# Coffee-serving collaborative robot arm

**Who and why**
- Coffee bars and kiosks are short of hands at peak hours. The arm works beside the barista without a fence: it holds a cup under the spout and sets it on the counter.
- Dealers install and repair it, so a joint must be changed on site with hand tools.

**Targets**
- Reach 700 mm; payload 5 kg, gripper included
- Each joint at least 150°/s; base turns at least 300° each way
- Returns to a point within ±0.2 mm
- Brings a cup in level from any side, and can tip it out
- Lets go of the cup, clear of its rim, within 1 s
- Nothing above the cup's rim within 40 mm of it
- At most 16 kg with gripper; foot at most 150 mm across
- Runs through a 12-hour day
- A power cut drops neither arm nor cup

**Fits**
- Cup: 12 oz, Ø55 at the foot, Ø86 under the rim, Ø92 over it, 103 high, 0.4 kg full
- Counter plate: five M5 threads on a 110 mm circle
- Tool flange: ISO 9409-1-50-4-M6
- Our control box: 24 V DC, 400 W, RS-485 and stop contacts, by one power and one signal cable with M12 plugs

**Environment and standards**
- Indoors, 10 to 35 °C, steam and splashes; wiped with a damp cloth
- No loose cable along the arm; a short lead at the gripper is acceptable
- ISO 10218-1 and ISO/TS 15066

**Business**
- 1,500 a year
- Middle of the market: cost matters, but a breakdown in a bar costs the dealer more
- We have machining, sheet work, assembly and test benches, and regular suppliers of castings, forgings, mouldings, extrusions, gears, grinding, finishing and electronics

## Design

## From a full cup to joint torque

Stretched level, with the flange 0.76 m out, the payload alone asks 5 × 9.81 × 0.76 = 37 N m of the shoulder. With the arm's own weight I estimate 75 N m. Gripper and full cup weigh only 1.5 kg, which brings it down to about 50 N m, and that is the daily case. A position error of 0.2 mm at 700 mm is one arc minute, so the gears can have almost no play.

## Choices that shape the arm

| Choice | Taken | Alternative | Why it loses |
|---|---|---|---|
| Axes | six turning joints | four-axis SCARA | keeps a cup level, but cannot tip it |
| Gear | strain wave, 100:1 | planetary, about 3 arc minutes of play | 0.6 mm at 700 mm |
| Links | one-piece hollow castings | two screwed shells | long seams and screws that collect coffee |
| Cable | through the joints' centres | hose outside | catches on cups and cloths |
| Cup grip | two fingers with a conical seat, lined with rubber | flat pads | wet, at friction 0.1: 2 × 21 × 0.1 = 4.2 N against 3.9 N of cup, which leaves nothing for starts and stops; lined with rubber, they still touch a round cup along two lines only |

The shoulder axis is 267 mm above the foot. Shoulder to elbow is 289 mm, elbow to wrist 351 mm, and the tool axis is 76 mm further out. With the flange looking down, that reaches 717 mm; with the wrist stretched out too, 764 mm. The elbow offsets of 53.5 and 77.5 mm put the folded forearm's axis 131 mm in front of the shoulder's.

## Three joint sizes, each used twice

| Joint | Worst static need, N m | Rated / peak, N m |
|---|---|---|
| J1 base | no weight, only swing | 64 / 107 |
| J2 shoulder | about 75 | 64 / 107 |
| J3 elbow | under 43, of which payload 5 × 9.81 × 0.474 = 23 | 43 / 70 |
| J4 forearm roll | payload 5 × 9.81 × 0.123 = 6, and the wrist's weight | 43 / 70 |
| J5 wrist | the same | 14 / 36 |
| J6 tool roll | cup 0.4 × 9.81 × 0.052 = 0.2 | 14 / 36 |

The large motor gives 0.8 N m, and 0.8 × 100 × 0.8 efficiency = 64 N m. On its Ø45.8 rotor, over the stator's 16 mm, that is a shear of about 15 kPa, usual for magnet motors; whether a shut-in one without a fan stays cool enough at 35 °C has to be worked out from its losses. At J5 and J6 the gear sets the rating, not the motor. At 3,000 rpm each joint turns at 180°/s.

One crossed roller bearing carries each following link. J1's holds 225 N m of tilt against about 75.

## Inside a joint

Motor, brake and drive sit in line behind the gear. A steel tube, fixed to the output, runs through the hollow motor shaft and carries the harness in a PTFE liner of 11 or 7 mm bore; the gathered wires measure 5.6 mm.

The wave generator must run within 0.02 mm of the circular spline's axis. It is therefore pressed on the shaft, and the housings' pilots and bearing seats lie on one axis within 0.012 mm.

Each joint has a magnetic encoder on the motor and another on the output. A steel plate stands between the brake's coil and the encoder chips.

## Joining links without play

A link's spigot is slit into tongues, which eleven radial screws draw on to the output hub. At J2's peak each screw carries 107 / (0.031 × 11) = 314 N by friction, which needs about 2.1 kN of clamp at friction 0.15. An M4 of class 12.9 gives that. J1's screws also bear the arm's tilt, at J2's peak up to 2 × 107 / (0.031 × 11) = 628 N each. Both together ask 4.7 kN, still to be checked for sunk head and thread. A dowel in a slot only sets the angle, so nothing is reamed together and any module fits. The wrist instead has six axial screws under a lid. At every joint, two ring halves cover the remaining screws, and a rubber strip on each half closes the 0.4 mm split between them.

## Holding the cup

One pinion drives two racks against each other, and each finger runs on its own rail. The motor's 0.25 N m gives 0.25 / (2 × 0.006) = 21 N a finger. At 80 rpm a finger moves 50 mm/s.

The fingers grip below the rim, which stands 36 mm above them; the gripper's case ends 51 mm behind it. From the cup, each finger opens 37 mm. Its inner edge is then 49.5 mm from the middle, and clears the 46 mm rim radius.

Each seat is lined with 1 mm of rubber. The cup widens by 15.5 / 103 = 0.15 towards the rim, above the wet friction of 0.1 on bare plastic, so a bare grip would squeeze it out, and an empty one even upright. For wet rubber I assume 0.4. That leaves 2 × 21 × (0.4 - 0.15) = 10.5 N along the cup, against its 3.9 N when it is tipped.

## What each piece is made of

| Pieces | Material | Process, and what it asks |
|---|---|---|
| Base, shoulder, upper arm, elbow, forearm, wrist | A356 | gravity die cast on a sand core, then milled; open ends for the core |
| 12 ring halves | 6061 | milled from half-round extrusion or flat bar |
| Gear, motor and rear housings, drive mounts, tool flange, adapter | 6061 | turned and drilled; round shapes |
| Motor shafts | C45 | turned, track hardened, ground |
| Output hubs; cable tubes | 7075; 304 | turned; tubes ground |
| Clamp rings; shield plates | C45; DC01 | laser cut, flat |
| Connector plate, base floor, motor bridge | 5052 | laser cut; bridge finished on the mill |
| Gripper body, lid, finger carriers; slides | 6061; 7075 | milled |
| Racks; pinion | C45; brass | teeth cut; hobbed |
| Cup fingers; heel block, wrist lid | PA6-GF30; ABS | moulded; draft and even walls |
| Thermal foil; boards | silicone; FR4 | die cut; etched and machine placed |
| Finger linings, ring strips | NBR | die cut from sheet, glued on |

At 1,500 a year gravity dies pay. A pressure die would need steel cores, and those cannot be drawn out of a bent, hollow link. The links' wall is 3.4 mm: J2's peak on the upper arm's tube, about Ø80, gives roughly 7 MPa.

Gear sets, motors, bearings, brakes, encoder rings, seals, rails, the gripper's motor, connectors and screws are bought.

## Wiring and stopping

A 24 V pair and a bus cable run from drive to drive. The box's stop contacts feed an enable line, which alone holds the six brakes open, so springs close them whatever the software does. The large brake holds 1.1 × 100 = 110 N m against about 75. At the elbow, the small joints' brake would hold 0.5 × 100 = 50 against 43, which is too thin above people's hands. With the shoulder's margin it needs 43 × 110 / 75 = 63 N m, so the two medium joints have a 0.63 N m brake. It is 54 mm across in place of 48, which fills their housing. The gripper's worm gear locks itself.

## Assembly and repair

Each module is built and tested on the bench, then screwed into its link from the output side. The harness is threaded, the next link goes on, and its screws and ring halves follow. The gripper is also built on the bench. It is screwed to its adapter before its lid closes.

To change a joint, the dealer takes off the rings and the link's screws, draws the link off as far as the harness's slack allows, undoes the module's flange, draws the module out and unplugs it. The plugs do not pass the tubes, so the wires' contacts must come out of their plugs first. That is slow, but needs only hand tools.

## Check against the brief

- **Reach 700 mm:** met, 717 mm.
- **Payload 5 kg:** missed for continuous holding at full reach. J2 holds it within its rating to about 600 mm, and beyond that only for short times. Fast moves out there come close to the peak, so the controller slows them. J2 needs a larger gear and, with a tenth in hand for my estimate, a motor of 1.1 × 75 / (100 × 0.8) = 1.03 N m. That makes a fourth joint size with wider castings, at the cost of weight. Its gear and housings, and the shoulder and upper arm round them, have to be worked out together. J3's estimate reaches its rating: with the same tenth its motor must give 1.1 × 43 / (100 × 0.8) = 0.59 N m, not 0.54. These sums put the load's centre on the flange; each 10 mm further out adds 0.5 N m, which they must still take in.
- **150°/s:** met, 180°/s with a cup, but near people only as far as the speed limit allows.
- **Base 300° each way:** met, 360°, kept by the controller; there are no hard stops.
- **±0.2 mm:** to be tested.
- **Any side, and tipping:** any side met in direction, as J5 swings the flange through 180° and J4 and J6 turn fully, but the arm's room at each spout is to be worked out; tipping to be tested on wet cups. The rubber lining leaves 10.5 N against 3.9 N, but its friction of 0.4 is assumed. Below 0.15 + 3.9 / 42 = 0.24 a full cup slips out.
- **12 oz cup, release in 1 s:** met. The seat has the cup's taper, and the fingers open 37 mm in about 0.75 s.
- **40 mm round the rim:** met, 51 mm.
- **16 kg:** to be tested. My sum of the pieces is 14.6 kg. That leaves 1.4 kg for the larger J2, J3's stronger motor and all seals and covers; to be weighed with them.
- **Foot 150 mm, five M5:** met, 126 mm.
- **ISO flange:** met, except for tools that reach more than 4 mm back over the outer register. Screws, pin and 31.5 mm recess are there, and the front is turned down from the wrist's 75 mm to the outer register of 63 mm, without which tools that centre there would not fit. The register is 4 mm long, because the M12 socket's seat begins 1 mm behind it; a tool that reaches further back does not seat. Whether the buyer has one is still to be asked; it would need a longer flange. Behind our adapter the register leaves a groove to wipe out.
- **24 V, 400 W:** to be tested. The motors of J1 and the larger J2 at full torque and speed would take (0.8 + 1.03) × 314 = 575 W, so the controller slows the joints before their motors together draw 340 W. The brakes take 6 × 6 = 36 W, which leaves 24 W for the boards and the gripper. The M12 sockets for both cables are there.
- **No loose cable:** met, with one short lead at the gripper.
- **Power cut:** met at rest, by brakes and worm gear, though a tipped cup depends on the lining's assumed friction; shoulder and elbow both hold 1.46 times their worst load. A stop from full speed, and the sag before the brakes close, are to be tested.
- **12-hour day, 10 to 35 °C:** to be tested. The harness twists up to a full turn each way and is a wearing part; its life, the gears' life and the motors' heat must be calculated first.
- **Steam and splashes:** missed. The running seams are open 0.4 mm gaps, so the arm may be wiped but not sprayed. Each seam needs a lip seal, which adds drag. The link's screws lie close behind the seam, so the seal's place, the way it goes on, its drag and its wear have to be worked out. The equally wide splits between the ring halves are closed by their strips. The gripper is open too, at the 101 × 8.5 mm slot under its case and at two lamp windows. It needs a sliding cover and lenses, and the connector plate and lids need gaskets.
- **ISO 10218-1, ISO/TS 15066:** to be tested. Contact is sensed from motor current, which is coarser than torque sensors. With shoulder, elbow and wrist all turning at 180°/s, the stretched arm's flange moves at 3.14 × (0.76 + 0.474 + 0.123) = 4.3 m/s, so near people a monitored limit slows it to what contact measurements allow. That monitor must reach PL d, category 3, which is not shown yet.
- **Change on site:** to be tested. Hand tools are enough, but the harness must give slack enough to reach the flange's screws.
- **Cost:** not costed; suppliers' prices at 1,500 a year are needed.

The model that follows has neither the larger J2, nor J3's stronger motor, nor the seals, gaskets, sliding cover and lenses. I will not release it before all are in.

design.py (build123d, millimetres) builds the pieces and their assembly, and ends with product, the parts list, where each made piece names the folder of its shop programs. Its other words: bodies: what moves as one, the first standing still; joins: how the copies of a body hold; joints: a tree, each at 0 in the pose drawn; couples: gears, screws, belts and cables; cables: drawn only; order: each copy with the way it comes from, and how far; show: about six seconds of the product at work; stands: false if it is held, hung or bolted down; mounted: what a wall, door or bench holds; yearly: how many are made in a year; spec: the ratings, loads, sizes and flows of such a product; drives: what moves each axis; tools: tool points with their payload; tolerances: datums, sizes and fits that matter, by piece. Part 1 of 4:

FILE: design.py
"""Six-axis collaborative arm, 700 mm reach, 5 kg, with a parallel gripper and cup fingers."""
from collections import defaultdict
from functools import cache
from math import atan2, cos, degrees, hypot, pi, radians, sin, sqrt, tan
from types import SimpleNamespace

from build123d import *
from build123d.topology.utils import BRepOffsetAPI_ThruSections as ThroughSections


class Sizes(SimpleNamespace):
    """A set of named sizes."""
    __hash__ = object.__hash__


# ---------------------------------------------------------------- axes
SHOULDER_HEIGHT = 267
UPPER_LENGTH, UPPER_OFFSET = 284.5, 53.5
FORE_LENGTH, ELBOW_OFFSET = 342.5, 77.5
WRIST_OFFSET, FLANGE_LENGTH = 76, 97
BASE_TURN = -40
POSE = {1: -83.4, 2: 51.9, 3: -103.4, 4: -91.5, 5: 86.5, 6: 36.5}
RANGE = {1: (-360, 360), 2: (-118, 120), 3: (-225, 11), 4: (-360, 360), 5: (-97, 180), 6: (-360, 360)}
SPEED, RATIO = 180, 100
# Each joint's ring along its axis: the running seam at the output side, and the ring's width behind it
SEAM = {1: -110, 2: 70, 3: 65, 4: -172, 5: -4, 6: -24}
RING_WIDTH = {1: 41, 2: 41, 3: 40, 4: 40, 5: 14, 6: 35}
LARGE_D, MEDIUM_D, SMALL_D = 88, 85, 75
RIM = {j: SEAM[j] - RING_WIDTH[j] for j in SEAM}  # where the white shell of the inner link ends

# ---------------------------------------------------------------- outer form of the links
WALL = 3.4
CROWN = 600  # end faces fall by (distance from their middle) squared over this
SHOULDER_HEAD = Sizes(r=LARGE_D / 2, back=51, edge=23, notch=15, slant=41)
UPPER_CRANK = Sizes(x=0, y=-109, r=45, top=115, fall=1, edge=24, blend=24, knee=5)
UPPER_TUBE = Sizes(r=43, waist=3, shift=3, lean=25)
UPPER_HEAD = Sizes(r=MEDIUM_D / 2, back=52, edge=23, notch=12, slant=41)
ELBOW_CRANK = Sizes(x=ELBOW_OFFSET, y=83, r=42, top=102, fall=7, edge=18, blend=12, knee=3)
FOREARM = Sizes(top=91, edge=28, rise=(-170, -50), arch=61, scoop=-122, lean=23, bend=26, crease=11)
WRIST = Sizes(back=35, edge=20, dome=2.5, draft=0.8, depth=40, fall=7, foot_edge=9, toe_edge=17, toe=70, toe_r=30)
BASE_WALL, FOOT_D, FOOT_H = 5, 126, 10


def link_frames():
    steps = [Pos(0, 0, SHOULDER_HEIGHT), Rot(-90, 0, 0), Pos(UPPER_OFFSET, -UPPER_LENGTH, 0), Pos(ELBOW_OFFSET, FORE_LENGTH, 0) * Rot(-90, 0, 0),
             Rot(90, 0, 0), Pos(WRIST_OFFSET, FLANGE_LENGTH, 0) * Rot(-90, 0, 0)]
    frames = [Rot(0, 0, BASE_TURN)]
    for j, step in enumerate(steps, 1):
        frames.append(frames[-1] * step * Rot(0, 0, POSE[j]))
    return dict(enumerate(steps, 1)), frames


AXIS, LINK = link_frames()  # each joint's axis in the link before it; each link's place


# A link's form is barrels and tubes with rounded edges and blends, each given as the distance from its surface.
# The skin is lofted through cross-sections of that form, and the core through the same sections one wall further in.
def edged(a, b, radius):
    """What lies inside both a and b, with their edge rounded."""
    return hypot(max(a + radius, 0), max(b + radius, 0)) + min(max(a, b) + radius, 0) - radius


def blended(a, b, width):
    """a and b joined by a blend."""
    return min(a, b) - max(1 - abs(a - b) / width, 0) ** 3 * width / 6


def trimmed(a, b, width):
    """a cut back to b, with a soft crease."""
    return -blended(-a, -b, width)


def ease(value, start, end):
    t = min(max((value - start) / (end - start), 0), 1)
    return t * t * (3 - 2 * t)


def head(tube, across, along, out, s):
    """A round-backed barrel across the end of a tube, which is slanted away under the barrel's ring."""
    off = hypot(across, along)
    barrel = edged(off - s.r, -s.back - out + off ** 2 / CROWN, s.edge)
    slant = (out - s.notch) * cos(radians(s.slant)) + (along + s.r) * sin(radians(s.slant)) + 3 * across ** 2 / CROWN
    return blended(barrel, trimmed(tube, slant, 14), 8 + 14 * ease(out, s.notch, -15))


def crank(x, y, z, s, r, seam):
    """A cap on a joint's output, a web, and a tube that crosses back to the arm's middle plane."""
    length = hypot(s.x, s.y)
    u, v = (x * s.x + y * s.y) / length, (y * s.x - x * s.y) / length
    half = r + (s.r - r) * ease(u, 0, length)
    side = hypot(u - min(max(u, 0), length), v, min(z - s.knee, 0)) - half
    face = z - s.top + s.fall * u / length + (v ** 2 + (u - length / 2) ** 2 / 3) / CROWN
    web = edged(abs(v) - half, seam + 2 - z + 2 * v ** 2 / CROWN, 12)
    cross = hypot(min(u - length, 0), v, min(z - s.knee, 0)) - s.r
    return max(edged(side, face, s.edge), blended(blended(web, hypot(max(u, 0), v) - r, 5), cross, s.blend))


def shoulder_form(x, y, z):
    waist = 4 * ease(z, -85, 0)
    return head(hypot(x, y + waist, max(z + 8, 0)) - LARGE_D / 2 + waist, x, z, y, SHOULDER_HEAD)


def upper_arm_form(x, y, z):
    s, run = UPPER_TUBE, UPPER_LENGTH + UPPER_CRANK.y
    t = max((UPPER_CRANK.y - y) / run, 0)
    across = (x - UPPER_OFFSET * t * t) / hypot(1, 2 * UPPER_OFFSET * t / run)
    ends = max(y - UPPER_CRANK.y + 16, 14 - UPPER_LENGTH - y, 0)
    tube = hypot(across, z - s.shift + 2 * s.waist * ease(t, 0, 1), ends) - s.r + s.waist * ease(t, 0.4, 1)
    limb = blended(crank(x, y, z, UPPER_CRANK, LARGE_D / 2, SEAM[2]), tube, 20)
    a, dx, dy = radians(s.lean), x - UPPER_OFFSET, -UPPER_LENGTH - y
    return limb + (head(limb, dx * cos(a) - dy * sin(a), dx * sin(a) + dy * cos(a), z, UPPER_HEAD) - limb) * ease(t, 0.3, 0.4)


def elbow_form(x, y, z):
    tube = hypot(x - ELBOW_OFFSET, z, max(ELBOW_CRANK.y + 18 - y, 0)) - MEDIUM_D / 2
    return blended(crank(x, y, z, ELBOW_CRANK, MEDIUM_D / 2, SEAM[3]), tube, 9)


def forearm_form(x, y, z):
    s, r0, r1 = FOREARM, MEDIUM_D / 2, SMALL_D / 2
    k, off = ease(z, *s.rise), hypot(x, max(z, 0))
    r = r0 + (r1 - r0) * k
    block = edged(hypot(off, min(y, 0)) - r, y - r0 - (s.top - r0 - off ** 2 / CROWN) * k, r + (s.edge - r) * k)
    scoop = x * x / CROWN - edged(y - s.arch, (s.scoop - z) * cos(radians(s.lean)) + y * sin(radians(s.lean)), s.bend)
    return max(block, blended(trimmed(block, scoop, s.crease), hypot(x, z) - r1, 16))


def wrist_foot_form(x, y, z):
    s, r = WRIST, SMALL_D / 2
    half, k = r + (s.toe_r - r) * ease(x, 0, s.toe), ease(x, 20, s.toe)
    block = edged(hypot(min(x, 0), y) - half, z - s.depth + ease(x, 28, s.toe) * (s.fall + 2 * y * y / CROWN), s.foot_edge + (s.toe_edge - s.foot_edge) * k)
    web = edged(abs(y) - half, SEAM[5] + 2 - z + 2 * y * y / CROWN, 10)
    return max(block, blended(web, hypot(max(x, 0), y) - r, 5))


def polar(radius, angle, z=0):
    return Vector(radius * cos(radians(angle)), radius * sin(radians(angle)), z)


def station(heel, toe, across=0):
    """A cross-section's plane: through two points just outside the link, and along a level direction (degrees from x)."""
    return Vector(heel), Vector(toe), polar(1, across)


def crank_stations(s, seam):
    length, way = hypot(s.x, s.y), degrees(atan2(s.y, s.x))
    rows = [(49, seam, -49, seam), (50, seam, -50, seam + 16), (51, seam, -46, s.top), (52, seam, -15, s.top + 4), (53, seam, 25, s.top + 4), (54, seam, 60, s.top + 4),
            (55, seam - 1, 100, s.top + 4), (56, seam - 2, length + 36, s.top), (57, seam - 4, length + 47, seam + 16), (58, seam - 12, length + 47, seam - 6)]
    return [station(polar(u0, way, z0), polar(u1, way, z1), way + 90) for u0, z0, u1, z1 in rows]


SHOULDER_STATIONS = [station((0, y0, z0), (0, y1, z1)) for y0, z0, y1, z1 in [
    (48, SEAM[1], -48, SEAM[1]), (48, -92, -48, -92), (46, -76, -48, -72), (38, -62, -50, -50), (30, -51, -54, -28), (27, -48, -56, 2), (27, -48, -54, 34),
    (27, -48, -34, 50), (27, -48, -8, 50), (28, -48, 14, 48), (RIM[2], -48, RIM[2], 48)]]
UPPER_STATIONS = crank_stations(UPPER_CRANK, SEAM[2]) + [station(*row) for row in [
    ((0, -59, 30), (0, -160, 55)), ((0, -60, -4), (0, -161, 53)), ((0, -70, -42), (1, -162, 52)), ((0, -112, -50), (3, -164, 52), 3), ((3, -150, -50), (7, -174, 50), 9),
    ((10, -185, -50), (13, -195, 48), 15), ((19, -215, -50), (21, -218, 36), 20), ((31, -243, -52), (30, -236, 25), 24), ((45, -270, -54), (33, -241, 23), 25),
    ((60, -300, -54), (33, -241, 23), 25), ((73, -326, -42), (33, -241, 23), 25), ((74, -328, -14), (33, -241, 23), 25), ((74, -328, 10), (33, -241, 24), 25),
    ((74, -328, RIM[3]), (33, -241, RIM[3]), 25)]]
ELBOW_END = FORE_LENGTH + RIM[4]
ELBOW_STATIONS = crank_stations(ELBOW_CRANK, SEAM[3]) + [station(*row) for row in [
    ((50, 36, 32), (98, 124, 50), 152), ((66, 30, 8), (84, 128, 48), 170), ((ELBOW_OFFSET, 34, -24), (ELBOW_OFFSET, 128, 47), 180), ((ELBOW_OFFSET, 60, -47), (ELBOW_OFFSET, 128, 47), 180),
    ((ELBOW_OFFSET, 92, -47), (ELBOW_OFFSET, 128, 47), 180), ((ELBOW_OFFSET, 116, -47), (ELBOW_OFFSET, 129, 47), 180), ((ELBOW_OFFSET, ELBOW_END, -47), (ELBOW_OFFSET, ELBOW_END, 47), 180)]]
FOREARM_STATIONS = [station((0, y0, z0), (0, y1, z1)) for y0, z0, y1, z1 in [
    (-46, SEAM[4], 46, SEAM[4]), (-46, -160, 46, -162), (-46, -148, 52, -150), (-40, -137, 58, -140), (-5, -122, 66, -131), (30, -104, 74, -122), (50, -90, 84, -108),
    (54, -78, 94, -86), (54, -62, 96, -58), (52, -50, 96, -28), (50, -46, 96, 8), (48, -44, 86, 40), (44, -42, 58, 42), (32, -42, 36, 42), (-RIM[5], -42, -RIM[5], 42)]]
WRIST_STATIONS = [station((x0, 0, z0), (x1, 0, z1), 90) for x0, z0, x1, z1 in [
    (42, SEAM[5], -42, SEAM[5]), (43, SEAM[5], -43, 14), (44, SEAM[5], -43, 36), (45, SEAM[5], -30, 44), (46, SEAM[5], 0, 44), (50, SEAM[5], 28, 44), (58, SEAM[5], 52, 44),
    (WRIST.toe, SEAM[5], WRIST.toe, 44)]]
SECTION_POINTS = 56
CORE_ROUNDING = 3  # so often the core's sections are evened out, to round its corners


@cache
def sections(form, stations):
    """For each cross-section, the points of the skin and the way that the skin faces there."""
    mix = lambda a, b, t: tuple(p + (q - p) * t for p, q in zip(a, b))
    for _ in range(2):
        cuts = [mix(a, b, t) for a, b in zip(stations, stations[1:]) for t in (0.25, 0.75)]
        stations = [stations[0], *cuts[1:-1], stations[-1]]
    rings, first = [], stations[0][1] - stations[0][0]
    for heel, toe, across in stations:
        centre, normal = (heel + toe) / 2, (toe - heel).cross(across).normalized()
        first = (first - normal * first.dot(normal)).normalized()
        c, u, v, ring = tuple(centre), tuple(first), tuple(normal.cross(first)), []
        for k in range(SECTION_POINTS):
            way, reach = [a * cos(2 * pi * k / SECTION_POINTS) + b * sin(2 * pi * k / SECTION_POINTS) for a, b in zip(u, v)], 0
            for _ in range(200):
                x, y, z = (p + reach * w for p, w in zip(c, way))
                depth = form(x, y, z)
                if abs(depth) < 0.002:
                    break
                reach -= depth
            slope = Vector(form(x + 2, y, z) - form(x - 2, y, z), form(x, y + 2, z) - form(x, y - 2, z), form(x, y, z + 2) - form(x, y, z - 2))
            ring.append((Vector(x, y, z), slope.normalized(), centre, Vector(way)))
        rings.append(ring)
    return rings


@cache
def lofted(link, wall=0):
    """A link's skin, or with a wall the room inside it; the ends at the rings are true circles."""
    rings = sections(link.form, tuple(link.stations))
    rows = [[point - slope * wall for point, slope, _, _ in ring] for ring in rings]
    for _ in range(CORE_ROUNDING if wall else 0):
        rows = [[(a + b * 2 + c) / 4 for a, b, c in zip(row[-1:] + row, row, row[1:] + row[:1])] for row in rows]
    heel, toe, across = link.stations[-1]
    rows[-1] = [point.project_to_plane(Plane(heel, z_dir=(toe - heel).cross(across))) for point in rows[-1]]
    for end, d in zip((0, -1), link.ends):
        rows[end] = [centre + way * (d / 2 - wall) for _, _, centre, way in rings[end]]
    through, askew = ThroughSections(True), link.stations[0][2].get_angle(Vector(1, 0, 0))  # lofted with its middle plane, which has the seam, on x = 0
    through.CheckCompatibility(False)  # the sections fan out round each bend and already start in line
    for row in rows:
        seam, *rest = [point.rotate(Axis.Z, -askew) for point in row]
        through.AddWire(Wire([Edge.make_spline([Vector(seam.X * (abs(seam.X) > 0.03), seam.Y, seam.Z), *rest], periodic=True, parameters=list(range(SECTION_POINTS + 1)))]).wrapped)
    return Compound.cast(through.Shape()).rotate(Axis.Z, askew)


SHELL = {1: Sizes(form=shoulder_form, stations=SHOULDER_STATIONS, ends=(LARGE_D, LARGE_D)),
         2: Sizes(form=upper_arm_form, stations=UPPER_STATIONS, ends=(LARGE_D, MEDIUM_D)),
         3: Sizes(form=elbow_form, stations=ELBOW_STATIONS, ends=(MEDIUM_D, MEDIUM_D)),
         4: Sizes(form=forearm_form, stations=FOREARM_STATIONS, ends=(MEDIUM_D, SMALL_D)),
         5: Sizes(form=wrist_foot_form, stations=WRIST_STATIONS, ends=(SMALL_D,))}

# ---------------------------------------------------------------- screws and fits
PITCH = {2: 0.4, 2.5: 0.45, 3: 0.5, 4: 0.7, 5: 0.8, 6: 1}
CLEAR = {2: 2.2, 2.5: 2.7, 3: 3.4, 4: 4.5, 5: 5.5, 6: 6.6}
CAP_HEAD = {2: 3.8, 2.5: 4.5, 3: 5.5, 4: 7, 5: 8.5, 6: 10}  # ISO 4762
HEX_KEY = {2: 1.5, 2.5: 2, 3: 2.5, 4: 3, 5: 4, 6: 5}
SUNK_HEAD = 2.24  # ISO 10642, times the thread
# Screws in the joints are class 12.9. All screws in metal take thread locker; round the gear it also seals their holes against grease
PILOT_PLAY, BOND_PLAY, LEAD_IN = 0.03, 0.025, 0.4
UP, DOWN = (Align.CENTER, Align.CENTER, Align.MIN), (Align.CENTER, Align.CENTER, Align.MAX)
FLIP = Rot(180, 0, 0)

# ---------------------------------------------------------------- joint modules: z runs to the output, 0 at the running seam
HUB_FACE, HUB_LEDGE, HUB_SCREWS = 1, 2.5, 6
# A link's spigot is slit into tongues. Eleven radial screws draw them on to the hub, where friction carries torque and moment without play.
# At the twelfth place the link slides over a dowel in the hub, which only clocks it. The wrist has axial screws and an axial dowel
TONGUES = Sizes(count=12, slit=3, root=1, corner=1)
HUB_PIN, DECK_PIN = Sizes(at=15, d=4, l=10, proud=3.5, play=0.06), 90
BALL_W, BALL_PRESS, BALL_SLIP, BALL_LAND = 4, 0.01, 0.02, 1
# The wave generator is rigid and must run within 0.02 of the circular spline's axis: it is pressed on the shaft, as the front bearing is into the housing,
# and the pilots and bearing seats between the two have close bands, and lie on one axis within a zone of COAXIAL
CAM_PRESS, SEAT_PRESS, JOURNAL_SLIP, SEAT_SLIP, COAXIAL = 0.015, 0.02, 0.005, 0.01, 0.012
SEAL = Sizes(w=4, web=1.1, shoulder=1, under=0.1, cone=(0.4, 1.1))  # under: its track is so much smaller, to pass through the front bearing unmarked
BALL_BOSS = 3.5  # the wall round the front bearing, inside the windings
PRELOAD = Sizes(t=0.3, w=1.5, free=2.5, fitted=1.5, drawn=1.7, newtons=19)  # the wave spring behind the motor's floating bearing
SHAFT_RING = Sizes(t=0.5, w=1.4, groove=0.55, depth=0.4, land=1.6)  # the retaining ring behind its locating bearing
GEAR_EFFICIENCY, TORQUE_PER_AMP = 0.8, 0.065  # the motors reach 3000 rpm on 24 V
WINDING_H, TIE_RUN_OUT = 4, 0.8  # the coils' ends; the thread past a tie screw's tip, and the hole past that thread
ROLLER_CORD, SPLINE_CORD, SQUEEZE = 1.5, 1, 0.8  # O-rings are squeezed to this share of their cord
GEAR_LIP, CLAMP_T, CUP_RECESS, BOSS_TURN = 2.5, 2, 4, 30
TUBE_PRESS, TUBE_PILOT_PLAY, TUBE_COLLAR, TUBE_STEP = 0.02, 0.01, 1.5, 0.5
REAR_SPIGOT, REAR_T, BRAKE_T, SHIELD_T, BOARD_GAP, BOARD_T = 1, 5, 10, 1, 7, 1.6
BRAKE = Sizes(plate=2, disc=2, air=0.1, hub=7)
MOUNT = Sizes(inset=0.7, corner=3.2, bore=37, heads=1.7, foil=0.5, screw=25, engaged=6, scallop=5, lead_hole=7.5)  # the cup that carries the drive and cools it
FLAT, KEY_W, KEY_L, KEY_DEPTH = 0.6, 3, 8, 1.8  # DIN 6885 A 3 x 3 x 8
# Both encoders are magnetic, so the brake's dust does them no harm. The steel skirt of the motor's ring stands between the two magnets
MOTOR_RING = Sizes(d=33, magnet_bore=28, skirt=(23, 26), pole_pairs=2, sensor_r=16, hub_d=31, step=1, seat=3, screw_at=1.2)
OUTPUT_RING = Sizes(d=21, t=2.2, gap=1.6, sensor_r=9.5)
SHIELD_BORE, BOARD_D, BOARD_BORE, BOARD_PCD = 32, 58, 10, 51
BOARD_POSTS, BRAKE_POSTS, REAR_POSTS = (18, 90, 162, 234, 306), (0, 120, 240), (36, 144, 216, 324)
# The leads of motor and brake rise through notches in the drive's rim, and bend over to plugs on its free face
MOTOR_LEAD, BRAKE_LEAD, NOTCH_R = Sizes(at=270, r=24.5, notch=9, corner=3), Sizes(at=54, r=23.5, notch=4, corner=1.5, d=1.6), 21
BUS_PLUG = Sizes(length=12, width=12, height=5, r=15.5, pin=4.2, pin_hole=1.8)
MOTOR_PLUG, BRAKE_PLUG = Sizes(length=7, width=11, height=5.5, r=13.5, pitch=3.6, pin_hole=1.6), Sizes(length=4, width=6, height=4, r=16)
# The harness, of 0.05 strands in ETFE for torsion: two single wires of 1.5 mm2 for 24 V, and a cable of three 0.34 mm2 cores for the bus and the enable line.
# side: a wire's place in the row at a plug; gathered: its place in the loose round bundle, 5.6 across, in which they pass a joint
WIRES = {"red": Sizes(d=2.1, side=2.5, gathered=(1.65, -0.55)), "grey": Sizes(d=2.8, side=0, gathered=(0, 1.3)), "black": Sizes(d=2.1, side=-2.5, gathered=(-1.65, -0.55))}
# Inlet and outlet both face the drive's middle, so that no wire lies near its rim while the module goes into its seat.
# The arriving wires pass over the outlet, and come down to the clip in front of the inlet
WIRE_BEND, BUNDLE_BEND, PLUG_LEVEL, OVERPASS = 8.8, 10.5, 3.4, Sizes(level=6.6, foot=-1.5, top=4.5, end=24)
CLIP, CLIP_NUT = Sizes(l=5, w=9.6, h=4.8, tab=2, screw=8, from_plug=8.75), Sizes(d=5.1, h=1, pilot=3.5, pilot_l=1.4, hole=3.7)
CLIP_X = CLIP.from_plug - BUS_PLUG.r
LINER = Sizes(wall=0.5, flange=2, proud=0.5)  # the PTFE sleeve in each cable tube, which stands out of its rear mouth
DOWEL_D, DOWEL_L = 3, 6


def module(**given):
    m = Sizes(**given)
    m.flange_d, m.flange_pcd, m.spigot_d = m.ring_d - 3, m.ring_d - 9, m.hub_d + 8
    m.dowel_at, m.radial_z = 180 / m.flange_n, -max(m.spigot_l / 2, 4.8)
    m.roller_front = -m.spigot_l - 1
    m.roller_rear = m.roller_front - m.roller_w
    m.inner_front, m.case_front = m.roller_front + CUP_RECESS, m.roller_front - 4
    m.cup_bottom = m.inner_front - m.inner_w
    m.hub_bore, m.pin_z = m.boss_bore + 2, (HUB_FACE - m.spigot_l) / 2
    m.bush_l = HUB_FACE - m.inner_front - TUBE_COLLAR - LINER.wall
    m.spline_rear = m.cup_bottom - m.cup_l
    m.spline_front = m.spline_rear + m.spline_w
    m.case_rear = m.spline_front - GEAR_LIP
    m.motor_front = m.case_rear - SPLINE_CORD * SQUEEZE
    m.motor_d, m.rear_pcd = m.stator_d + 8.5, m.stator_d + 4.5
    m.mount_bore = m.stator_d - 2 * MOUNT.inset
    m.stack_front = m.wall_rear - 1 - WINDING_H
    m.stack_rear = m.stack_front - m.stack
    m.cam_rear, m.ball_rear = m.spline_rear + 0.3, m.stack_front + 1 + PRELOAD.fitted
    m.ball_front = m.ball_rear + BALL_W
    m.seal_rear = m.ball_front + SEAL.web
    m.rear_front = m.stack_rear - WINDING_H - 1
    m.brake_front = m.rear_front - REAR_T
    m.brake_flats, m.shield_rear = m.brake_front - SHAFT_RING.land - 0.2, m.brake_front - BRAKE_T - SHIELD_T
    m.shaft_rear, m.board_front = m.shield_rear - 2.5, m.shield_rear - BOARD_GAP
    m.magnet_face, m.board_rear = m.board_front + OUTPUT_RING.gap, m.board_front - BOARD_T
    m.notch_r = m.lead_r - 2.5
    m.rated, m.peak = round(min(m.motor_torque * RATIO * GEAR_EFFICIENCY, m.gear_torque[0])), m.gear_torque[1]
    m.amps = round(m.motor_torque / TORQUE_PER_AMP, 1)
    return m


FRAME_60 = dict(frame=60, rotor_bore=33, stator_rim=1.8, end_d=25, tail_d=25, seal=(28, 35), ball=(30, 37), ball_name="6706", tube_d=15, tube_bore=12,
                tube_ball=(15, 21), tube_ball_name="6702", brake_d=60, brake_pcd=53, lead_r=24.5, brake_torque=1.1, brake_grams=170, ring_grams=14, waves=4, lead_d=2.1)  # leads of 1.5 mm2
FRAME_50 = dict(frame=50, rotor_bore=26, stator_rim=1.6, end_d=18, tail_d=19, seal=(20, 26), ball=(20, 27), ball_name="6704", tube_d=10, tube_bore=8,
                tube_ball=(10, 15), tube_ball_name="6700", brake_d=48, brake_pcd=42, lead_r=21.5, brake_torque=0.5, brake_grams=105, ring_grams=19, waves=3, lead_d=1.8)  # leads of 1 mm2
# Spline, cup and boss have the sizes and screws of the high-torque cup sets 20, 17 and 14; gear_torque: the mean and the repeated peak that they bear.
# The motors are shut in and uncooled: each is so large that its joint's rated torque asks under 16 kPa of the air gap
LARGE = module(size=20, ring_d=LARGE_D, body_d=73, flange_front=-17, seat=-36, flange_n=12, flange_screw=25, hub_d=62, spigot_l=12, screw=4, screw_l=10, hub_pcd=40, hub_screw=(5, 16), hub_sink=0,
               roller_d=70, roller_w=12, inner_d=50, inner_w=11.8, tie_screw=35, tie_sink=6.5, spline_d=70, spline_w=7.5, spline_pcd=62, spline_n=16, teeth_d=50.8, cup_l=29, cup_room=53.5,
               boss_d=32, boss_bore=16, boss_t=3, boss_pcd=24, boss_n=8, boss_screw=(5, 12), wall_rear=-57, stator_d=64, gap_d=47, stack=16, coil_r=27, gear_torque=(64, 107), motor_torque=0.8,
               gear_grams=(130, 36, 75), motor_grams=(117, 71, 108), roller_grams=(138, 140), roller_kn=9, **FRAME_60)
MEDIUM = module(size=17, ring_d=MEDIUM_D, body_d=69, flange_front=-17, seat=-31, flange_n=8, flange_screw=20, hub_d=59, spigot_l=12, screw=4, screw_l=10, hub_pcd=33, hub_screw=(4, 16), hub_sink=0,
                roller_d=62, roller_w=12, inner_d=43, inner_w=13.4, tie_screw=35, tie_sink=5.5, spline_d=60, spline_w=6.5, spline_pcd=54, spline_n=16, teeth_d=43.2, cup_l=26.5, cup_room=46,
                boss_d=27.2, boss_bore=11, boss_t=3, boss_pcd=19, boss_n=6, boss_screw=(5, 12), wall_rear=-56, stator_d=56, gap_d=41, stack=14, coil_r=24.5, gear_torque=(51, 70), motor_torque=0.54,
                gear_grams=(75, 30, 50), motor_grams=(79, 49, 86), roller_grams=(109, 120), roller_kn=7.5,
                **FRAME_50 | dict(frame=54, brake_d=54, brake_torque=0.63, brake_grams=145))  # its brake fills the drive mount, to hold the elbow with the shoulder's margin
SMALL = module(size=14, ring_d=SMALL_D, body_d=59, flange_front=-29, seat=-33, flange_n=6, flange_screw=10, hub_d=53, spigot_l=8, screw=3, screw_l=8, hub_pcd=27, hub_screw=(4, 10), hub_sink=2.8,
               roller_d=52, roller_w=9, inner_d=35, inner_w=10, tie_screw=30, tie_sink=4, spline_d=50, spline_w=6, spline_pcd=44, spline_n=8, teeth_d=35.6, cup_l=23.5, cup_room=38,
               boss_d=23, boss_bore=11, boss_t=2.4, boss_pcd=17, boss_n=6, boss_screw=(4, 10), wall_rear=-46, stator_d=50, gap_d=35, stack=8, coil_r=21.5, gear_torque=(14, 36), motor_torque=0.3,
               gear_grams=(45, 18, 27), motor_grams=(40, 36, 28), roller_grams=(65, 55), roller_kn=6, **FRAME_50)
MODULE = {1: LARGE, 2: LARGE, 3: MEDIUM, 4: MEDIUM, 5: SMALL, 6: SMALL}
REACH_IN = {1: 0, 2: 0, 3: 0, 4: 0, 5: 19, 6: 0}  # the fifth module's output reaches this far into the wrist
CASE_TURN = {1: 0, 2: 90, 3: 90 + UPPER_TUBE.lean, 4: -90, 5: -90, 6: 215}  # the harness arrives from each module's +x
HUB_TURN = {1: 90, 2: -90 - HUB_PIN.at, 3: degrees(atan2(ELBOW_CRANK.y, ELBOW_CRANK.x)) - HUB_PIN.at, 4: 90, 5: 0, 6: 0}  # the dowel faces the crank, where no driver reaches
SEAT = {j: AXIS[j] * Pos(0, 0, SEAM[j] + REACH_IN[j]) * Rot(0, 0, CASE_TURN[j]) for j in MODULE}  # module j in the link before it
HUB = {j: Pos(0, 0, SEAM[j] + REACH_IN[j]) * Rot(0, 0, HUB_TURN[j]) for j in MODULE}  # its output in link j
SEAT_DEPTH, SEAT_TAP, DECK_TOP, RADIAL_SINK = 12, 7.5, 5, 0.3
DECK_BORE, DECK_PCD, WRIST_BORE = 35, 44, 61
SHELF = {1: (2, 5), 2: (3, 4.5), 3: (3, 4.5), 4: (3, 6), 5: (DECK_TOP, DECK_TOP)}  # its height at the axis and at the skin
LID_D, LID_BORE, LID_T, LID_PCD, LID_POSTS = 55, 51, 1.8, 42, (30, 150, 270)  # on the wrist's underside
LID_R, LID_GATE_FLAT = LID_D / 2 - 0.2, 0.6  # a flat on its rim gives the gate's vestige room
# Rings: the angle of the split, the screws' distance from the seam, and the screws' thread and radius
RING_SPLIT = {1: -67 - BASE_TURN, 2: 80, 3: -85, 4: -2, 5: POSE[5], 6: 14}
RING_SCREW_AT = {1: 10, 2: 10, 3: 10, 4: 10, 5: 3.5, 6: 9}
RING_SCREW = {LARGE: (2.5, 38), MEDIUM: (2.5, 36.5), SMALL: (2, 32.8)}
RING_GAP, RING_SLIT, RING_GRIP = 0.4, 0.4, 8
SEAM_BREAK, SEAM_VEE = 0.3, 0.5  # a link's edge at the running seam is broken like the ring's, by a V so deep

FOOT_PCD, FOOT_HOLES, FOOT_SINK, FOOT_RISE = 110, 5, (10, 6), 1
FLOOR_D, FLOOR_RECESS, FLOOR_T, FLOOR_PCD, FLOOR_POSTS = 94, 4, 2, 85, (60, 180, 300)
PANEL = Sizes(z=35, proud=2, w=52, h=36, t=2, r=4, window=(48, 22), screws=(42, 28), power=(-12.5, 16), signal=(14.5, 12))
WINDOW_R, WINDOW_DEPTH = 5.5, 16
PANEL_AT = Plane((-LARGE_D / 2 - PANEL.proud, 0, PANEL.z), x_dir=(0, -1, 0), z_dir=(-1, 0, 0)).location

# ---------------------------------------------------------------- tool flange: screws, pin and centring recess 31.5 H7 of ISO 9409-1-50-4-M6
# Tools centre in the recess, or on the outer register, 63 h8. It ends in front of the socket's spot face; behind it the drum keeps the wrist's diameter
ISO_REGISTER, ISO_REGISTER_L = 63, 4
ISO_PCD, ISO_PILOT, ISO_PILOT_DEPTH, ISO_PIN, ISO_SCREWS, ISO_PIN_AT = 50, 31.5, 6.5, 6, (45, 135, 225, 315), 90
FLANGE_WALL, ISO_PIN_L = 9, 10  # the pin lies captive between two blind holes
TOOL_BOARD = Sizes(d=45, posts=((0, 18.5), (0, -18.5)), spacer=2, plug=Sizes(length=11, width=4, height=3.5))
TOOL_LOOP = Sizes(heading=215, rise=7.5, bend=8.5, low=4.1, high=8.3, climb=(190, 240), inlet=(-CLIP.from_plug, TOOL_BOARD.posts[0][1] - CLIP.screw))  # the harness's coil
TOOL_SOCKET_TURN, TOOL_SOCKET_Z, SOCKET_THREAD, SOCKET_SPOT = 175, -14, 12, 18  # M12 x 1 socket on the far side

# ---------------------------------------------------------------- gripper: in the flange's frame, y up
# Four screws inside the case and one in the keel hold the gripper to its adapter, and two dowels locate it
ADAPTER = Sizes(d=84, l=19, neck_d=74, pocket_d=61, floor=6, pcd=67.5, posts=(-42, -5, 140, 165), keel_post=270, pins=(30, 185))
BOX = Sizes(w=108, top=64, bottom=-30, r=13, back=24.5, seam=61, front=71, wall=2.5, floor=4.5, back_edge=1.5, front_edge=2)
SLOT_L, SLOT_W, SKIRT_H, LID_LIP = 101, 8.5, 8, 1.5  # on the underside
KEEL = Sizes(w=62, bottom=-63, front=42, blend=6.5, corner=2, screw_y=-52, screw_z=33.5)
MOULD_WALL, DRAFT = 2.5, 0.75
HEEL = Sizes(w=38, top=-40, back=1, tenon_h=17, tenon_l=14, tenon_r=3.5)
BACK_GROOVE = Sizes(y=9, r=36, start=17, w=3, depth=1.5)
GRIP_SOCKET, LAMP_SLOTS, LAMP_Z, LAMP_SIZE = (15, 45), (28, 32), 56, (4.5, 1.5)
CUP_Z, CUP_BOTTOM, CUP_H, CUP_FOOT_D, CUP_TOP_D, CUP_RIM_D = 168, -104, 103, 55, 86, 92
FINGER = Sizes(top=-37, bottom=-62, root=68, inner=12.5, outer=21, band_r=48, boss=14, screws=(-43.5, -55.5), lining=1)
# Two slides on miniature rails, driven against each other by one pinion
STROKE, OPENED = 40, 3
PINION = Sizes(y=8, module=0.5, teeth=24, w=5, hub_d=10, hub_l=5.5, bore=4)
# Miniature guide 9, long carriage. Each rail is pushed against the outer shoulder of its milled seat, which has room on the inner side; each rack's back bears on its carriage's datum side.
# The motor bridge is located by one dowel in a reamed hole, and clocked by a second in a slot
RAIL = Sizes(offset=22, l=90, w=9, h=6.5, groove=4.5, sink=3.5, seat=1, room=0.3, screws=(-20, 0, 20), spare=(-40, 40))  # 5 longer at each end than the carriage's way
CARRIAGE = Sizes(l=39.9, w=20, h=10, under=2, holes=(16, 15), x=OPENED - STROKE / 2)
RACK = Sizes(x0=OPENED - 46, x1=OPENED + 8, h=6, t=6, screws=(OPENED - 20, OPENED - 4), screw_y=3.6)
SLIDE = Sizes(x0=OPENED - 33, leg0=OPENED + 2.3, leg1=OPENED + 10.3, near=6.7, far=33.8, corner=6, pad=5, leg_z=5.3, t=12)
BOX_FLOOR = BOX.back + BOX.floor
RAIL_Z = BOX_FLOOR - RAIL.seat
SLIDE_Z = RAIL_Z + CARRIAGE.h
BRIDGE = Sizes(z=50.5, t=2, posts=((-42, 53), (42, 53), (28, 7.5)), post_d=8, standoff=16, pins=((-46.5, 51), (46.5, 51)), pin=(2, 6), slot=0.8)
GRIP_MOTOR = Sizes(w=26, below=12, above=20, t=15, can_d=14.8, can_l=30, pilot=8, screws=((-9, -7), (9, -7), (-9, 15), (9, 15)))
GRIP_BOARD = Sizes(x=32.5, y=30.3, w=36, h=38, spacer=2, posts=((-14, 15), (14, 15), (-14, -15)))


def spread(count, first=0):
    return [first + 360 * k / count for k in range(count)]


def on_circle(pcd, angles, z=0, down=False):
    """Places on a bolt circle; a hole or screw there points to -z, or to +z from a face that looks down."""
    return [Pos(polar(pcd / 2, a, z)) * (FLIP if down else Location()) for a in angles]


def on_rim(radius, angles, z):
    """Places on a round face, looking outward."""
    return [Rot(0, 0, a) * Pos(radius, 0, z) * Rot(0, 90, 0) for a in angles]


def corners(w, h):
    return [(i * w / 2, k * h / 2) for i in (-1, 1) for k in (-1, 1)]


def holes(places, d, depth, tap=0, ream=False, sink=0, flat=False, pitch=0):
    """A set of like holes. tap: the depth of thread; sink: a countersink's diameter; flat: a flat bottom."""
    return Sizes(places=list(places), d=d, depth=depth, tap=tap, ream=ream, sink=sink, flat=flat, pitch=pitch or PITCH.get(d))


def tapped(places, d, depth, pitch=0):
    return holes(places, d, depth + 3 * (pitch or PITCH[d]), tap=depth, pitch=pitch)


def hole_bodies(sets):
    """What the drills, taps and countersinks take away."""
    bodies = []
    for h in sets:
        r, over = h.d / 2, 0.3 if h.sink else 0
        core = r - h.pitch / 2 if h.tap else r
        mouth = [(h.sink / 2 + over, over), (r, r - h.sink / 2)] if h.sink else [(r, 0)]
        thread = [(r, -h.tap), (core, -h.tap)] if h.tap else []
        tool = turned([(0, over), *mouth, *thread, (core, -h.depth), (0, -h.depth - (0 if h.flat else core * tan(radians(31))))])
        bodies += [place * tool for place in h.places]
    return bodies


def chamfered(profile):
    """Corners given as (radius, z, chamfer) become two points."""
    points = []
    for before, corner, after in zip(profile[-1:] + profile, profile, profile[1:] + profile[:1]):
        if len(corner) == 2:
            points.append(corner)
        for other in (before, after) if len(corner) == 3 else ():
            share = corner[2] / hypot(other[0] - corner[0], other[1] - corner[1])
            points.append((corner[0] + (other[0] - corner[0]) * share, corner[1] + (other[1] - corner[1]) * share))
    return [p for p, q in zip(points, points[1:] + points[:1]) if hypot(p[0] - q[0], p[1] - q[1]) > 1e-6]


def turned(profile):
    """A half section of (radius, z) points, revolved about z."""
    with BuildPart(mode=Mode.PRIVATE) as body:
        with BuildSketch(Plane.XZ):
            with BuildLine():
                Polyline(*chamfered(profile), close=True)
            make_face()
        revolve(axis=Axis.Z)
    return body.part


def sleeve(bore, outside, z0, z1):
    return [(bore / 2, z0), (outside / 2, z0), (outside / 2, z1), (bore / 2, z1)]


# ================================================================ links
def seat_holes(j):
    m = MODULE[j]
    return [tapped([SEAT[j] * p for p in on_circle(m.flange_pcd, spread(m.flange_n), m.seat)], 3, SEAT_TAP),
            holes([SEAT[j] * p for p in on_circle(m.flange_pcd, [m.dowel_at], m.seat)], DOWEL_D, DOWEL_L / 2 + 1, ream=True)]


def radial_places(m, radius):
    return on_rim(radius, spread(TONGUES.count, HUB_PIN.at)[1:], m.radial_z)


def spigot_holes(j):
    m = MODULE[j]
    return [holes([HUB[j] * p for p in radial_places(m, m.spigot_d / 2)], CLEAR[m.screw], 5, sink=SUNK_HEAD * m.screw + 2 * RADIAL_SINK)]


def spigot_slits(j):
    """What the slits between the tongues and the slot for the hub's dowel take away."""
    m, s, bodies = MODULE[j], TONGUES, []
    for angles, width in ((spread(s.count), s.slit), ([HUB_PIN.at], HUB_PIN.d + HUB_PIN.play)):
        with BuildPart(mode=Mode.PRIVATE) as slit:
            with BuildSketch(Plane.YZ.offset(m.hub_d / 2 - 1)), Locations((0, -s.root)):
                RectangleRounded(width, m.spigot_l + 3, s.corner, align=(Align.CENTER, Align.MAX))
            extrude(amount=(m.spigot_d - m.hub_d) / 2 + 2)
        bodies += [HUB[j] * Rot(0, 0, a) * slit.part for a in angles]
    return bodies


def rim_z(j):
    """The end of the white shell, in the module's frame."""
    return -RING_WIDTH[j] - REACH_IN[j]


def collar(j):
    m = MODULE[j]
    return SEAT[j] * turned([(0, rim_z(j) - 1), (m.flange_d / 2, rim_z(j) - 1), (m.flange_d / 2, m.seat), (0, m.seat)])


def seat_wall(j):
    """The thick ring inside a link's mouth, which carries the module's screws."""
    m = MODULE[j]
    r0, r1, z = m.body_d / 2 - 3, m.ring_d / 2 - 1, m.seat - SEAT_DEPTH + 3
    return SEAT[j] * turned([(0, m.seat + 1), (r1, m.seat + 1), (r1, z - r1 + r0), (r0, z), (0, z)])


def seat_bore(j):
    m = MODULE[j]
    r, z = m.body_d / 2, m.seat - SEAT_DEPTH - 1
    return SEAT[j] * turned([(0, m.seat), (r + LEAD_IN, m.seat), (r, m.seat - LEAD_IN), (r, z), (0, z)])


def spigot(j):
    m = MODULE[j]
    return HUB[j] * turned(sleeve(0, m.spigot_d, -m.spigot_l, 1))


def spigot_wall(j):
    """The shelf that joins a link's spigot to its skin; in the wrist it is the deck."""
    r, (middle, rim) = MODULE[j].ring_d / 2 - 1, SHELF[j]
    return HUB[j] * turned([(0, -REACH_IN[j] - 1), (r, -REACH_IN[j] - 1), (r, rim), (0, middle)])


def spigot_bore(j):
    m = MODULE[j]
    r = m.hub_d / 2
    return HUB[j] * turned([(0, -m.spigot_l), (r + LEAD_IN, -m.spigot_l), (r, LEAD_IN - m.spigot_l), (r, HUB_FACE), (r - HUB_LEDGE, HUB_FACE), (r - HUB_LEDGE, DECK_TOP + 1), (0, DECK_TOP + 1)])


def seam_break(j):
    r, z = MODULE[j].ring_d / 2 - SEAM_BREAK + SEAM_VEE, SEAM_VEE
    return HUB[j] * turned([(r, z), (r - 1, z - 1), (r + 1, z - 1)])


def link_room(j):
    return lofted(SHELL[j], WALL) - [spigot_wall(j), seat_wall(j + 1)]


def cast_link(j):
    """A seamless hollow link: a spigot on the output of joint j, and a seat for the next module."""
    with BuildPart() as link:
        add([lofted(SHELL[j]), spigot(j)])
        if MODULE[j + 1].seat > rim_z(j + 1):
            add(collar(j + 1))
        add([link_room(j), spigot_bore(j), seat_bore(j + 1), seam_break(j)], mode=Mode.SUBTRACT)
        add(spigot_slits(j) + hole_bodies(spigot_holes(j) + seat_holes(j + 1)), mode=Mode.SUBTRACT)
    return link.part


def make_shoulder():
    return cast_link(1)


def make_upper_arm():
    return cast_link(2)


def make_elbow():
    return cast_link(3)


def make_forearm():
    return cast_link(4)


def wrist_barrel(wall=0):
    s, r, end = WRIST, SMALL_D / 2 - wall, FLANGE_LENGTH + RIM[6]
    with BuildPart(mode=Mode.PRIVATE) as barrel:
        with BuildSketch(Plane(origin=(WRIST_OFFSET, 0, 0))) as half:
            with BuildLine():
                Polyline((0, wall - s.back), (0, end), (r, end), (r + s.draft, 0), (r, wall - s.back + s.dome))
                TangentArc((0, wall - s.back), (r, wall - s.back + s.dome), tangent=(1, 0))
            make_face()
            fillet(half.vertices().sort_by_distance((r, -s.back, 0))[0], s.edge - wall)
        revolve(axis=Axis((WRIST_OFFSET, 0, 0), (0, 1, 0)))
    return barrel.part.rotate(Axis((WRIST_OFFSET, 0, 0), (0, 1, 0)), -60)


def wrist_room():
    return (lofted(SHELL[5], WALL) - spigot_wall(5)) + (wrist_barrel(WALL) - seat_wall(6))


def wrist_deck_holes():
    return [holes([HUB[5] * p for p in on_circle(DECK_PCD, spread(HUB_SCREWS), DECK_TOP)], CLEAR[3], DECK_TOP - HUB_FACE + 0.5),
            holes([HUB[5] * p for p in on_circle(DECK_PCD, [DECK_PIN], HUB_FACE, down=True)], DOWEL_D + BALL_SLIP, DECK_TOP - HUB_FACE + 1.5, ream=True),
            tapped([HUB[5] * p for p in on_circle(LID_PCD, LID_POSTS, DECK_TOP)], 2, DECK_TOP)]


def make_wrist():
    m, mouth, step = SMALL, -REACH_IN[5], -SMALL.spigot_l
    with BuildPart() as wrist:
        add([wrist_barrel(), lofted(SHELL[5]), collar(6)])
        add([wrist_room(), seat_bore(6)], mode=Mode.SUBTRACT)
        add(HUB[5] * turned([(0, mouth), (WRIST_BORE / 2 + LEAD_IN, mouth), (WRIST_BORE / 2, mouth + LEAD_IN), (WRIST_BORE / 2, step), (m.hub_d / 2, step, LEAD_IN),
                             (m.hub_d / 2, HUB_FACE), (DECK_BORE / 2, HUB_FACE), (DECK_BORE / 2, DECK_TOP + 1), (0, DECK_TOP + 1)]), mode=Mode.SUBTRACT)
        with Locations((0, 0, WRIST.depth - LID_T)):
            Cylinder(LID_D / 2, 2 * LID_T, align=UP, mode=Mode.SUBTRACT)
            Cylinder(LID_BORE / 2, WALL + 1, align=DOWN, mode=Mode.SUBTRACT)
        add(hole_bodies(wrist_deck_holes() + seat_holes(6)), mode=Mode.SUBTRACT)
    return wrist.part


LID_HEIGHT = WRIST.depth - SEAM[5] - REACH_IN[5] - DECK_TOP


def wrist_lid_form():
    """The lid's outer face lies on z = 0; three posts reach down to the wrist's deck."""
    with BuildPart(mode=Mode.PRIVATE) as lid:
        Cylinder(LID_R, LID_T, align=DOWN)
        split(bisect_by=Plane.YZ.offset(LID_R - LID_GATE_FLAT), keep=Keep.BOTTOM)
        with Locations(*on_circle(LID_PCD, LID_POSTS, -LID_T)):
            Cone(3.4, 3.8, LID_HEIGHT - LID_T, align=DOWN)
    return lid.part


def wrist_lid_wells():
    well = turned([(0, 0), (2.6, 0), (2.2, LID_T - LID_HEIGHT), (1.2, LID_T - LID_HEIGHT), (1.15, -LID_HEIGHT), (0, -LID_HEIGHT)])
    return [p * well for p in on_circle(LID_PCD, LID_POSTS)]


def make_wrist_lid():
    with BuildPart() as lid:
        add(wrist_lid_form())
        add(wrist_lid_wells(), mode=Mode.SUBTRACT)
    return lid.part


BASE_TOP = SHOULDER_HEIGHT + RIM[1]


def panel_pad(stock=0):
    with BuildPart(mode=Mode.PRIVATE) as pad:
        with BuildSketch(Plane(PANEL_AT).offset(stock)):
            RectangleRounded(PANEL.w, PANEL.h, PANEL.r)
        extrude(amount=-14 - stock, taper=-4)
    return pad.part

def base_holes():
    foot = on_circle(FOOT_PCD, spread(FOOT_HOLES), FOOT_H + FOOT_RISE)
    return [holes(foot, *FOOT_SINK, flat=True), holes(on_circle(FOOT_PCD, spread(FOOT_HOLES), down=True), CLEAR[5], FOOT_H + 1),
            tapped(on_circle(FLOOR_PCD, FLOOR_POSTS, FLOOR_RECESS, down=True), 3, 5),
            tapped([PANEL_AT * Pos(*p) for p in corners(*PANEL.screws)], 3, 6), *seat_holes(1)]


def base_room():
    return turned(sleeve(0, LARGE_D - 2 * BASE_WALL, -5, BASE_TOP)) - seat_wall(1)


def base_column():
    with BuildPart(mode=Mode.PRIVATE) as column:
        with BuildSketch(Plane.XZ) as half:
            Polygon((0, 0), (FOOT_D / 2, 0), (FOOT_D / 2, FOOT_H), (LARGE_D / 2, FOOT_H + FOOT_RISE), (LARGE_D / 2, BASE_TOP), (0, BASE_TOP), align=None)
            fillet(half.vertices().sort_by(Axis.Y)[3], 2)
        revolve(axis=Axis.Z)
    return column.part


def make_base():
    with BuildPart() as base:
        add([base_column(), panel_pad(1), collar(1)])
        with BuildSketch(Plane(PANEL_AT)):
            Rectangle(PANEL.w + 4, PANEL.h + 4)
        extrude(amount=2, mode=Mode.SUBTRACT)
        add([base_room(), seat_bore(1)], mode=Mode.SUBTRACT)
        Cylinder(FLOOR_D / 2, FLOOR_RECESS, align=UP, mode=Mode.SUBTRACT)
        with BuildSketch(Plane(PANEL_AT)):
            RectangleRounded(*PANEL.window, WINDOW_R)
        extrude(amount=-WINDOW_DEPTH, mode=Mode.SUBTRACT)
        add(hole_bodies(base_holes()), mode=Mode.SUBTRACT)
    return base.part


def make_base_floor():
    with BuildPart() as floor:
        with BuildSketch():
            Circle(FLOOR_D / 2 - 0.3)
            with Locations(*on_circle(FLOOR_PCD, FLOOR_POSTS)):
                Circle(CLEAR[3] / 2, mode=Mode.SUBTRACT)
        extrude(amount=FLOOR_T)
    return floor.part


def make_connector_plate():
    with BuildPart() as plate:
        with BuildSketch():
            RectangleRounded(PANEL.w, PANEL.h, PANEL.r)
            with Locations(*corners(*PANEL.screws)):
                Circle(CLEAR[3] / 2, mode=Mode.SUBTRACT)
            for x, d in (PANEL.power, PANEL.signal):  # panel holes for the sockets' M16 and M12 shanks
                with Locations((x, 0)):
                    Circle(d / 2 + 0.1, mode=Mode.SUBTRACT)
        extrude(amount=PANEL.t)
    return plate.part


def ring_profile(j):
    m = MODULE[j]
    r, bore, band = m.ring_d / 2, m.spigot_d / 2 + 0.5, -RING_SCREW_AT[j] - RING_SCREW[m][0] - 1.1
    return [(bore, -RING_GAP), (r, -RING_GAP, 0.3), (r, -RING_WIDTH[j], 0.3), (m.flange_d / 2, -RING_WIDTH[j]), (m.flange_d / 2, band), (bore, band)]


def ring_holes(j):
    (d, x), z, out = RING_SCREW[MODULE[j]], -RING_SCREW_AT[j], 27
    outside = [Pos(x, -out, z) * Rot(90, 0, 0)]
    return [holes(outside, CAP_HEAD[d] + 0.2, out - RING_GRIP, flat=True), holes([Pos(x, -RING_SLIT / 2, z) * Rot(-90, 0, 0)], CLEAR[d], RING_GRIP + 0.3),
            tapped([Pos(-x, -RING_SLIT / 2, z) * Rot(-90, 0, 0)], d, 5)]


def make_ring_half(j):
    """Two like halves clamp on the module's flange and hide its screws."""
    with BuildPart() as half:
        add(turned(ring_profile(j)))
        split(bisect_by=Plane.XZ.offset(RING_SLIT / 2))
        add(hole_bodies(ring_holes(j)), mode=Mode.SUBTRACT)
    return half.part


def make_ring_strip(j):
    """Glued on a ring half's cut face, round the through hole, it closes the split; drawn as it is squeezed."""
    (d, x), z = RING_SCREW[MODULE[j]], -RING_SCREW_AT[j]
    with BuildPart() as strip:
        with BuildSketch(Plane.XZ):
            with BuildLine():
                Polyline(*chamfered(ring_profile(j)), close=True)
            make_face()
        extrude(amount=RING_SLIT / 2, both=True)
        add(hole_bodies([holes([Pos(x, RING_SLIT / 2, z) * Rot(-90, 0, 0)], CLEAR[d], RING_SLIT + 0.5)]), mode=Mode.SUBTRACT)
    return strip.part


TOOL_SOCKET_AT = on_rim(SMALL_D / 2 - 1, [TOOL_SOCKET_TURN], TOOL_SOCKET_Z)[0]


def tool_flange_profile():
    m, z = SMALL, SEAM[6]
    r = m.hub_d / 2
    return [(0, -ISO_PILOT_DEPTH), (ISO_PILOT / 2, -ISO_PILOT_DEPTH), (ISO_PILOT / 2, 0, LEAD_IN), (ISO_REGISTER / 2, 0, LEAD_IN), (ISO_REGISTER / 2, -ISO_REGISTER_L),
            (SMALL_D / 2, -ISO_REGISTER_L, 0.6), (SMALL_D / 2, z, 0.3), (m.spigot_d / 2, z),
            (m.spigot_d / 2, z + 2 * m.radial_z), (r, z + 2 * m.radial_z, LEAD_IN), (r, z + HUB_FACE), (r - HUB_LEDGE, z + HUB_FACE), (r - HUB_LEDGE, -FLANGE_WALL), (0, -FLANGE_WALL)]


def tool_flange_holes():
    return [tapped(on_circle(ISO_PCD, ISO_SCREWS), 6, 9), holes(on_circle(ISO_PCD, [ISO_PIN_AT]), ISO_PIN, ISO_PILOT_DEPTH + 0.5, ream=True),
            tapped([Pos(x, y, -FLANGE_WALL) * FLIP for x, y in TOOL_BOARD.posts], 2.5, 5.2), *spigot_holes(6),
            holes([TOOL_SOCKET_AT * Pos(0, 0, 1)], SOCKET_SPOT, 1, flat=True), holes([TOOL_SOCKET_AT], SOCKET_THREAD, 14, tap=10, flat=True, pitch=1)]


def drilled(profile, sets):
    """A turned piece with its holes."""
    with BuildPart() as piece:
        add(turned(profile))
        add(hole_bodies(sets), mode=Mode.SUBTRACT)
    return piece.part


def make_tool_flange():
    with BuildPart() as flange:
        add(turned(tool_flange_profile()))
        add(spigot_slits(6) + hole_bodies(tool_flange_holes()), mode=Mode.SUBTRACT)
    return flange.part


# ================================================================ joint modules: made pieces
def gear_housing_profile(m):
    r = m.body_d / 2 - PILOT_PLAY / 2
    nose = [(r, m.case_front, LEAD_IN), (r, m.flange_front)] if m.case_front > m.flange_front else []
    return [(m.roller_d / 2, m.case_front, LEAD_IN), *nose, (m.flange_d / 2, m.flange_front, 0.2), (m.flange_d / 2, m.seat, 0.2), (r, m.seat), (r, m.case_rear, 0.3),
            (m.spline_d / 2, m.case_rear, 0.3), (m.spline_d / 2, m.spline_front), (m.cup_room / 2, m.spline_front), (m.cup_room / 2, m.roller_rear), (m.roller_d / 2, m.roller_rear)]


def gear_housing_holes(m):
    flange = m.flange_front - m.seat
    return [holes(on_circle(m.flange_pcd, spread(m.flange_n), m.flange_front), CLEAR[3], flange + 0.5),
            holes(on_circle(m.spline_pcd, spread(m.spline_n), m.roller_rear), CLEAR[3], m.roller_rear - m.spline_front + 0.5),
            holes(on_circle(m.flange_pcd, [m.dowel_at], m.flange_front), DOWEL_D + PILOT_PLAY, flange + 1.5, ream=True)]


def make_gear_housing(m):
    return drilled(gear_housing_profile(m), gear_housing_holes(m))


def motor_housing_profile(m):
    """A web is the shoulder of the front bearing on one side, and of the seal on the other."""
    r, bore, rear = m.motor_d / 2, m.stator_d / 2, m.rear_front - REAR_SPIGOT
    seat, seal = (m.ball[1] - SEAT_PRESS) / 2, m.seal[1] / 2
    return [(m.spline_d / 2, m.motor_front, 0.3), (r, m.motor_front, 0.3), (r, rear, 0.3), (bore, rear, 0.3), (bore, m.stack_front), (bore - 1, m.stack_front), (bore - 1, m.ball_rear),
            (seat, m.ball_rear, 0.3), (seat, m.ball_front), (seal - SEAL.shoulder, m.ball_front), (seal - SEAL.shoulder, m.seal_rear), (seal, m.seal_rear),
            (seal, m.spline_rear, 0.3), (m.spline_d / 2, m.spline_rear)]


def winding_recess(m):
    """Its two diameters, between the front bearing's boss and the stator's shoulder."""
    return m.ball[1] + 2 * BALL_BOSS, m.stator_d - 2


def motor_housing_holes(m):
    """The tie screws' holes end flat within the web, in front of the windings."""
    engaged = m.spline_rear - (m.roller_front - m.tie_sink - m.tie_screw)
    return [holes(on_circle(m.spline_pcd, spread(m.spline_n), m.spline_rear), 3, engaged + 2 * TIE_RUN_OUT, tap=engaged + TIE_RUN_OUT, flat=True),
            tapped(on_circle(m.rear_pcd, REAR_POSTS, m.rear_front - REAR_SPIGOT, down=True), 2, MOUNT.engaged + 0.8)]


def make_motor_housing(m):
    with BuildPart() as housing:
        add(turned(motor_housing_profile(m)))
        add(turned(sleeve(*winding_recess(m), m.ball_rear, m.wall_rear)), mode=Mode.SUBTRACT)
        add(hole_bodies(motor_housing_holes(m)), mode=Mode.SUBTRACT)
    return housing.part


def lead_notch(lead, radius=NOTCH_R, hand=1):
    """Open to the rim, so that a lead is laid in from the side, with its plug on."""
    return Rot(0, 0, hand * lead.at) * Pos(radius + 15, 0) * RectangleRounded(30, lead.notch, lead.corner, mode=Mode.PRIVATE)


def rear_housing_profile(m):
    """The locating bearing's outer ring is shut in between the lip at the front and the brake's plate."""
    pilot, seat, lip, spigot = (m.stator_d - BALL_SLIP) / 2, (m.ball[1] + SEAT_SLIP) / 2, m.ball[1] / 2 - BALL_LAND, (m.mount_bore - PILOT_PLAY) / 2
    return [(lip, 0), (pilot, 0, 0.3), (pilot, -REAR_SPIGOT), (m.motor_d / 2, -REAR_SPIGOT), (m.motor_d / 2, REAR_SPIGOT - REAR_T), (spigot, REAR_SPIGOT - REAR_T),
            (spigot, -REAR_T, 0.3), (seat, -REAR_T, 0.3), (seat, BALL_W - REAR_T), (lip, BALL_W - REAR_T)]


def rear_housing_holes(m):
    return [holes(on_circle(m.rear_pcd, REAR_POSTS, REAR_SPIGOT - REAR_T, down=True), CLEAR[2], REAR_T - 2 * REAR_SPIGOT + 0.2),
            tapped(on_circle(m.brake_pcd, BRAKE_POSTS, -REAR_T, down=True), 2.5, REAR_T + 1)]


def make_rear_housing(m):
    notch = lead_notch(MOTOR_LEAD, m.notch_r)
    with BuildPart() as housing:
        add(turned(rear_housing_profile(m)))
        extrude(notch, -REAR_T, mode=Mode.SUBTRACT)
        add(hole_bodies(rear_housing_holes(m)), mode=Mode.SUBTRACT)
    return housing.part


# The drive mount is drawn from the rear housing's front
MOUNT_FLOOR = -REAR_T - BRAKE_T - SHIELD_T - MOUNT.heads
MOUNT_FACE = -REAR_T - BRAKE_T - SHIELD_T - BOARD_GAP + MOUNT.foil
MOUNT_SCREW_Z = MOUNT.engaged - REAR_SPIGOT - MOUNT.screw


def drive_mount_profile(m):
    r, room, heads, rim, shield = m.motor_d / 2, m.mount_bore / 2, m.brake_pcd / 2 + 2.6, REAR_SPIGOT - REAR_T, MOUNT_FLOOR + MOUNT.heads - 0.3
    return [(room, rim, 0.3), (r, rim, 0.3), (r, MOUNT_FACE, min(r - BOARD_D / 2, MOUNT.corner)), (MOUNT.bore / 2, MOUNT_FACE, 0.3), (MOUNT.bore / 2, MOUNT_FLOOR), (heads, MOUNT_FLOOR),
            (heads, shield), (room, shield)]
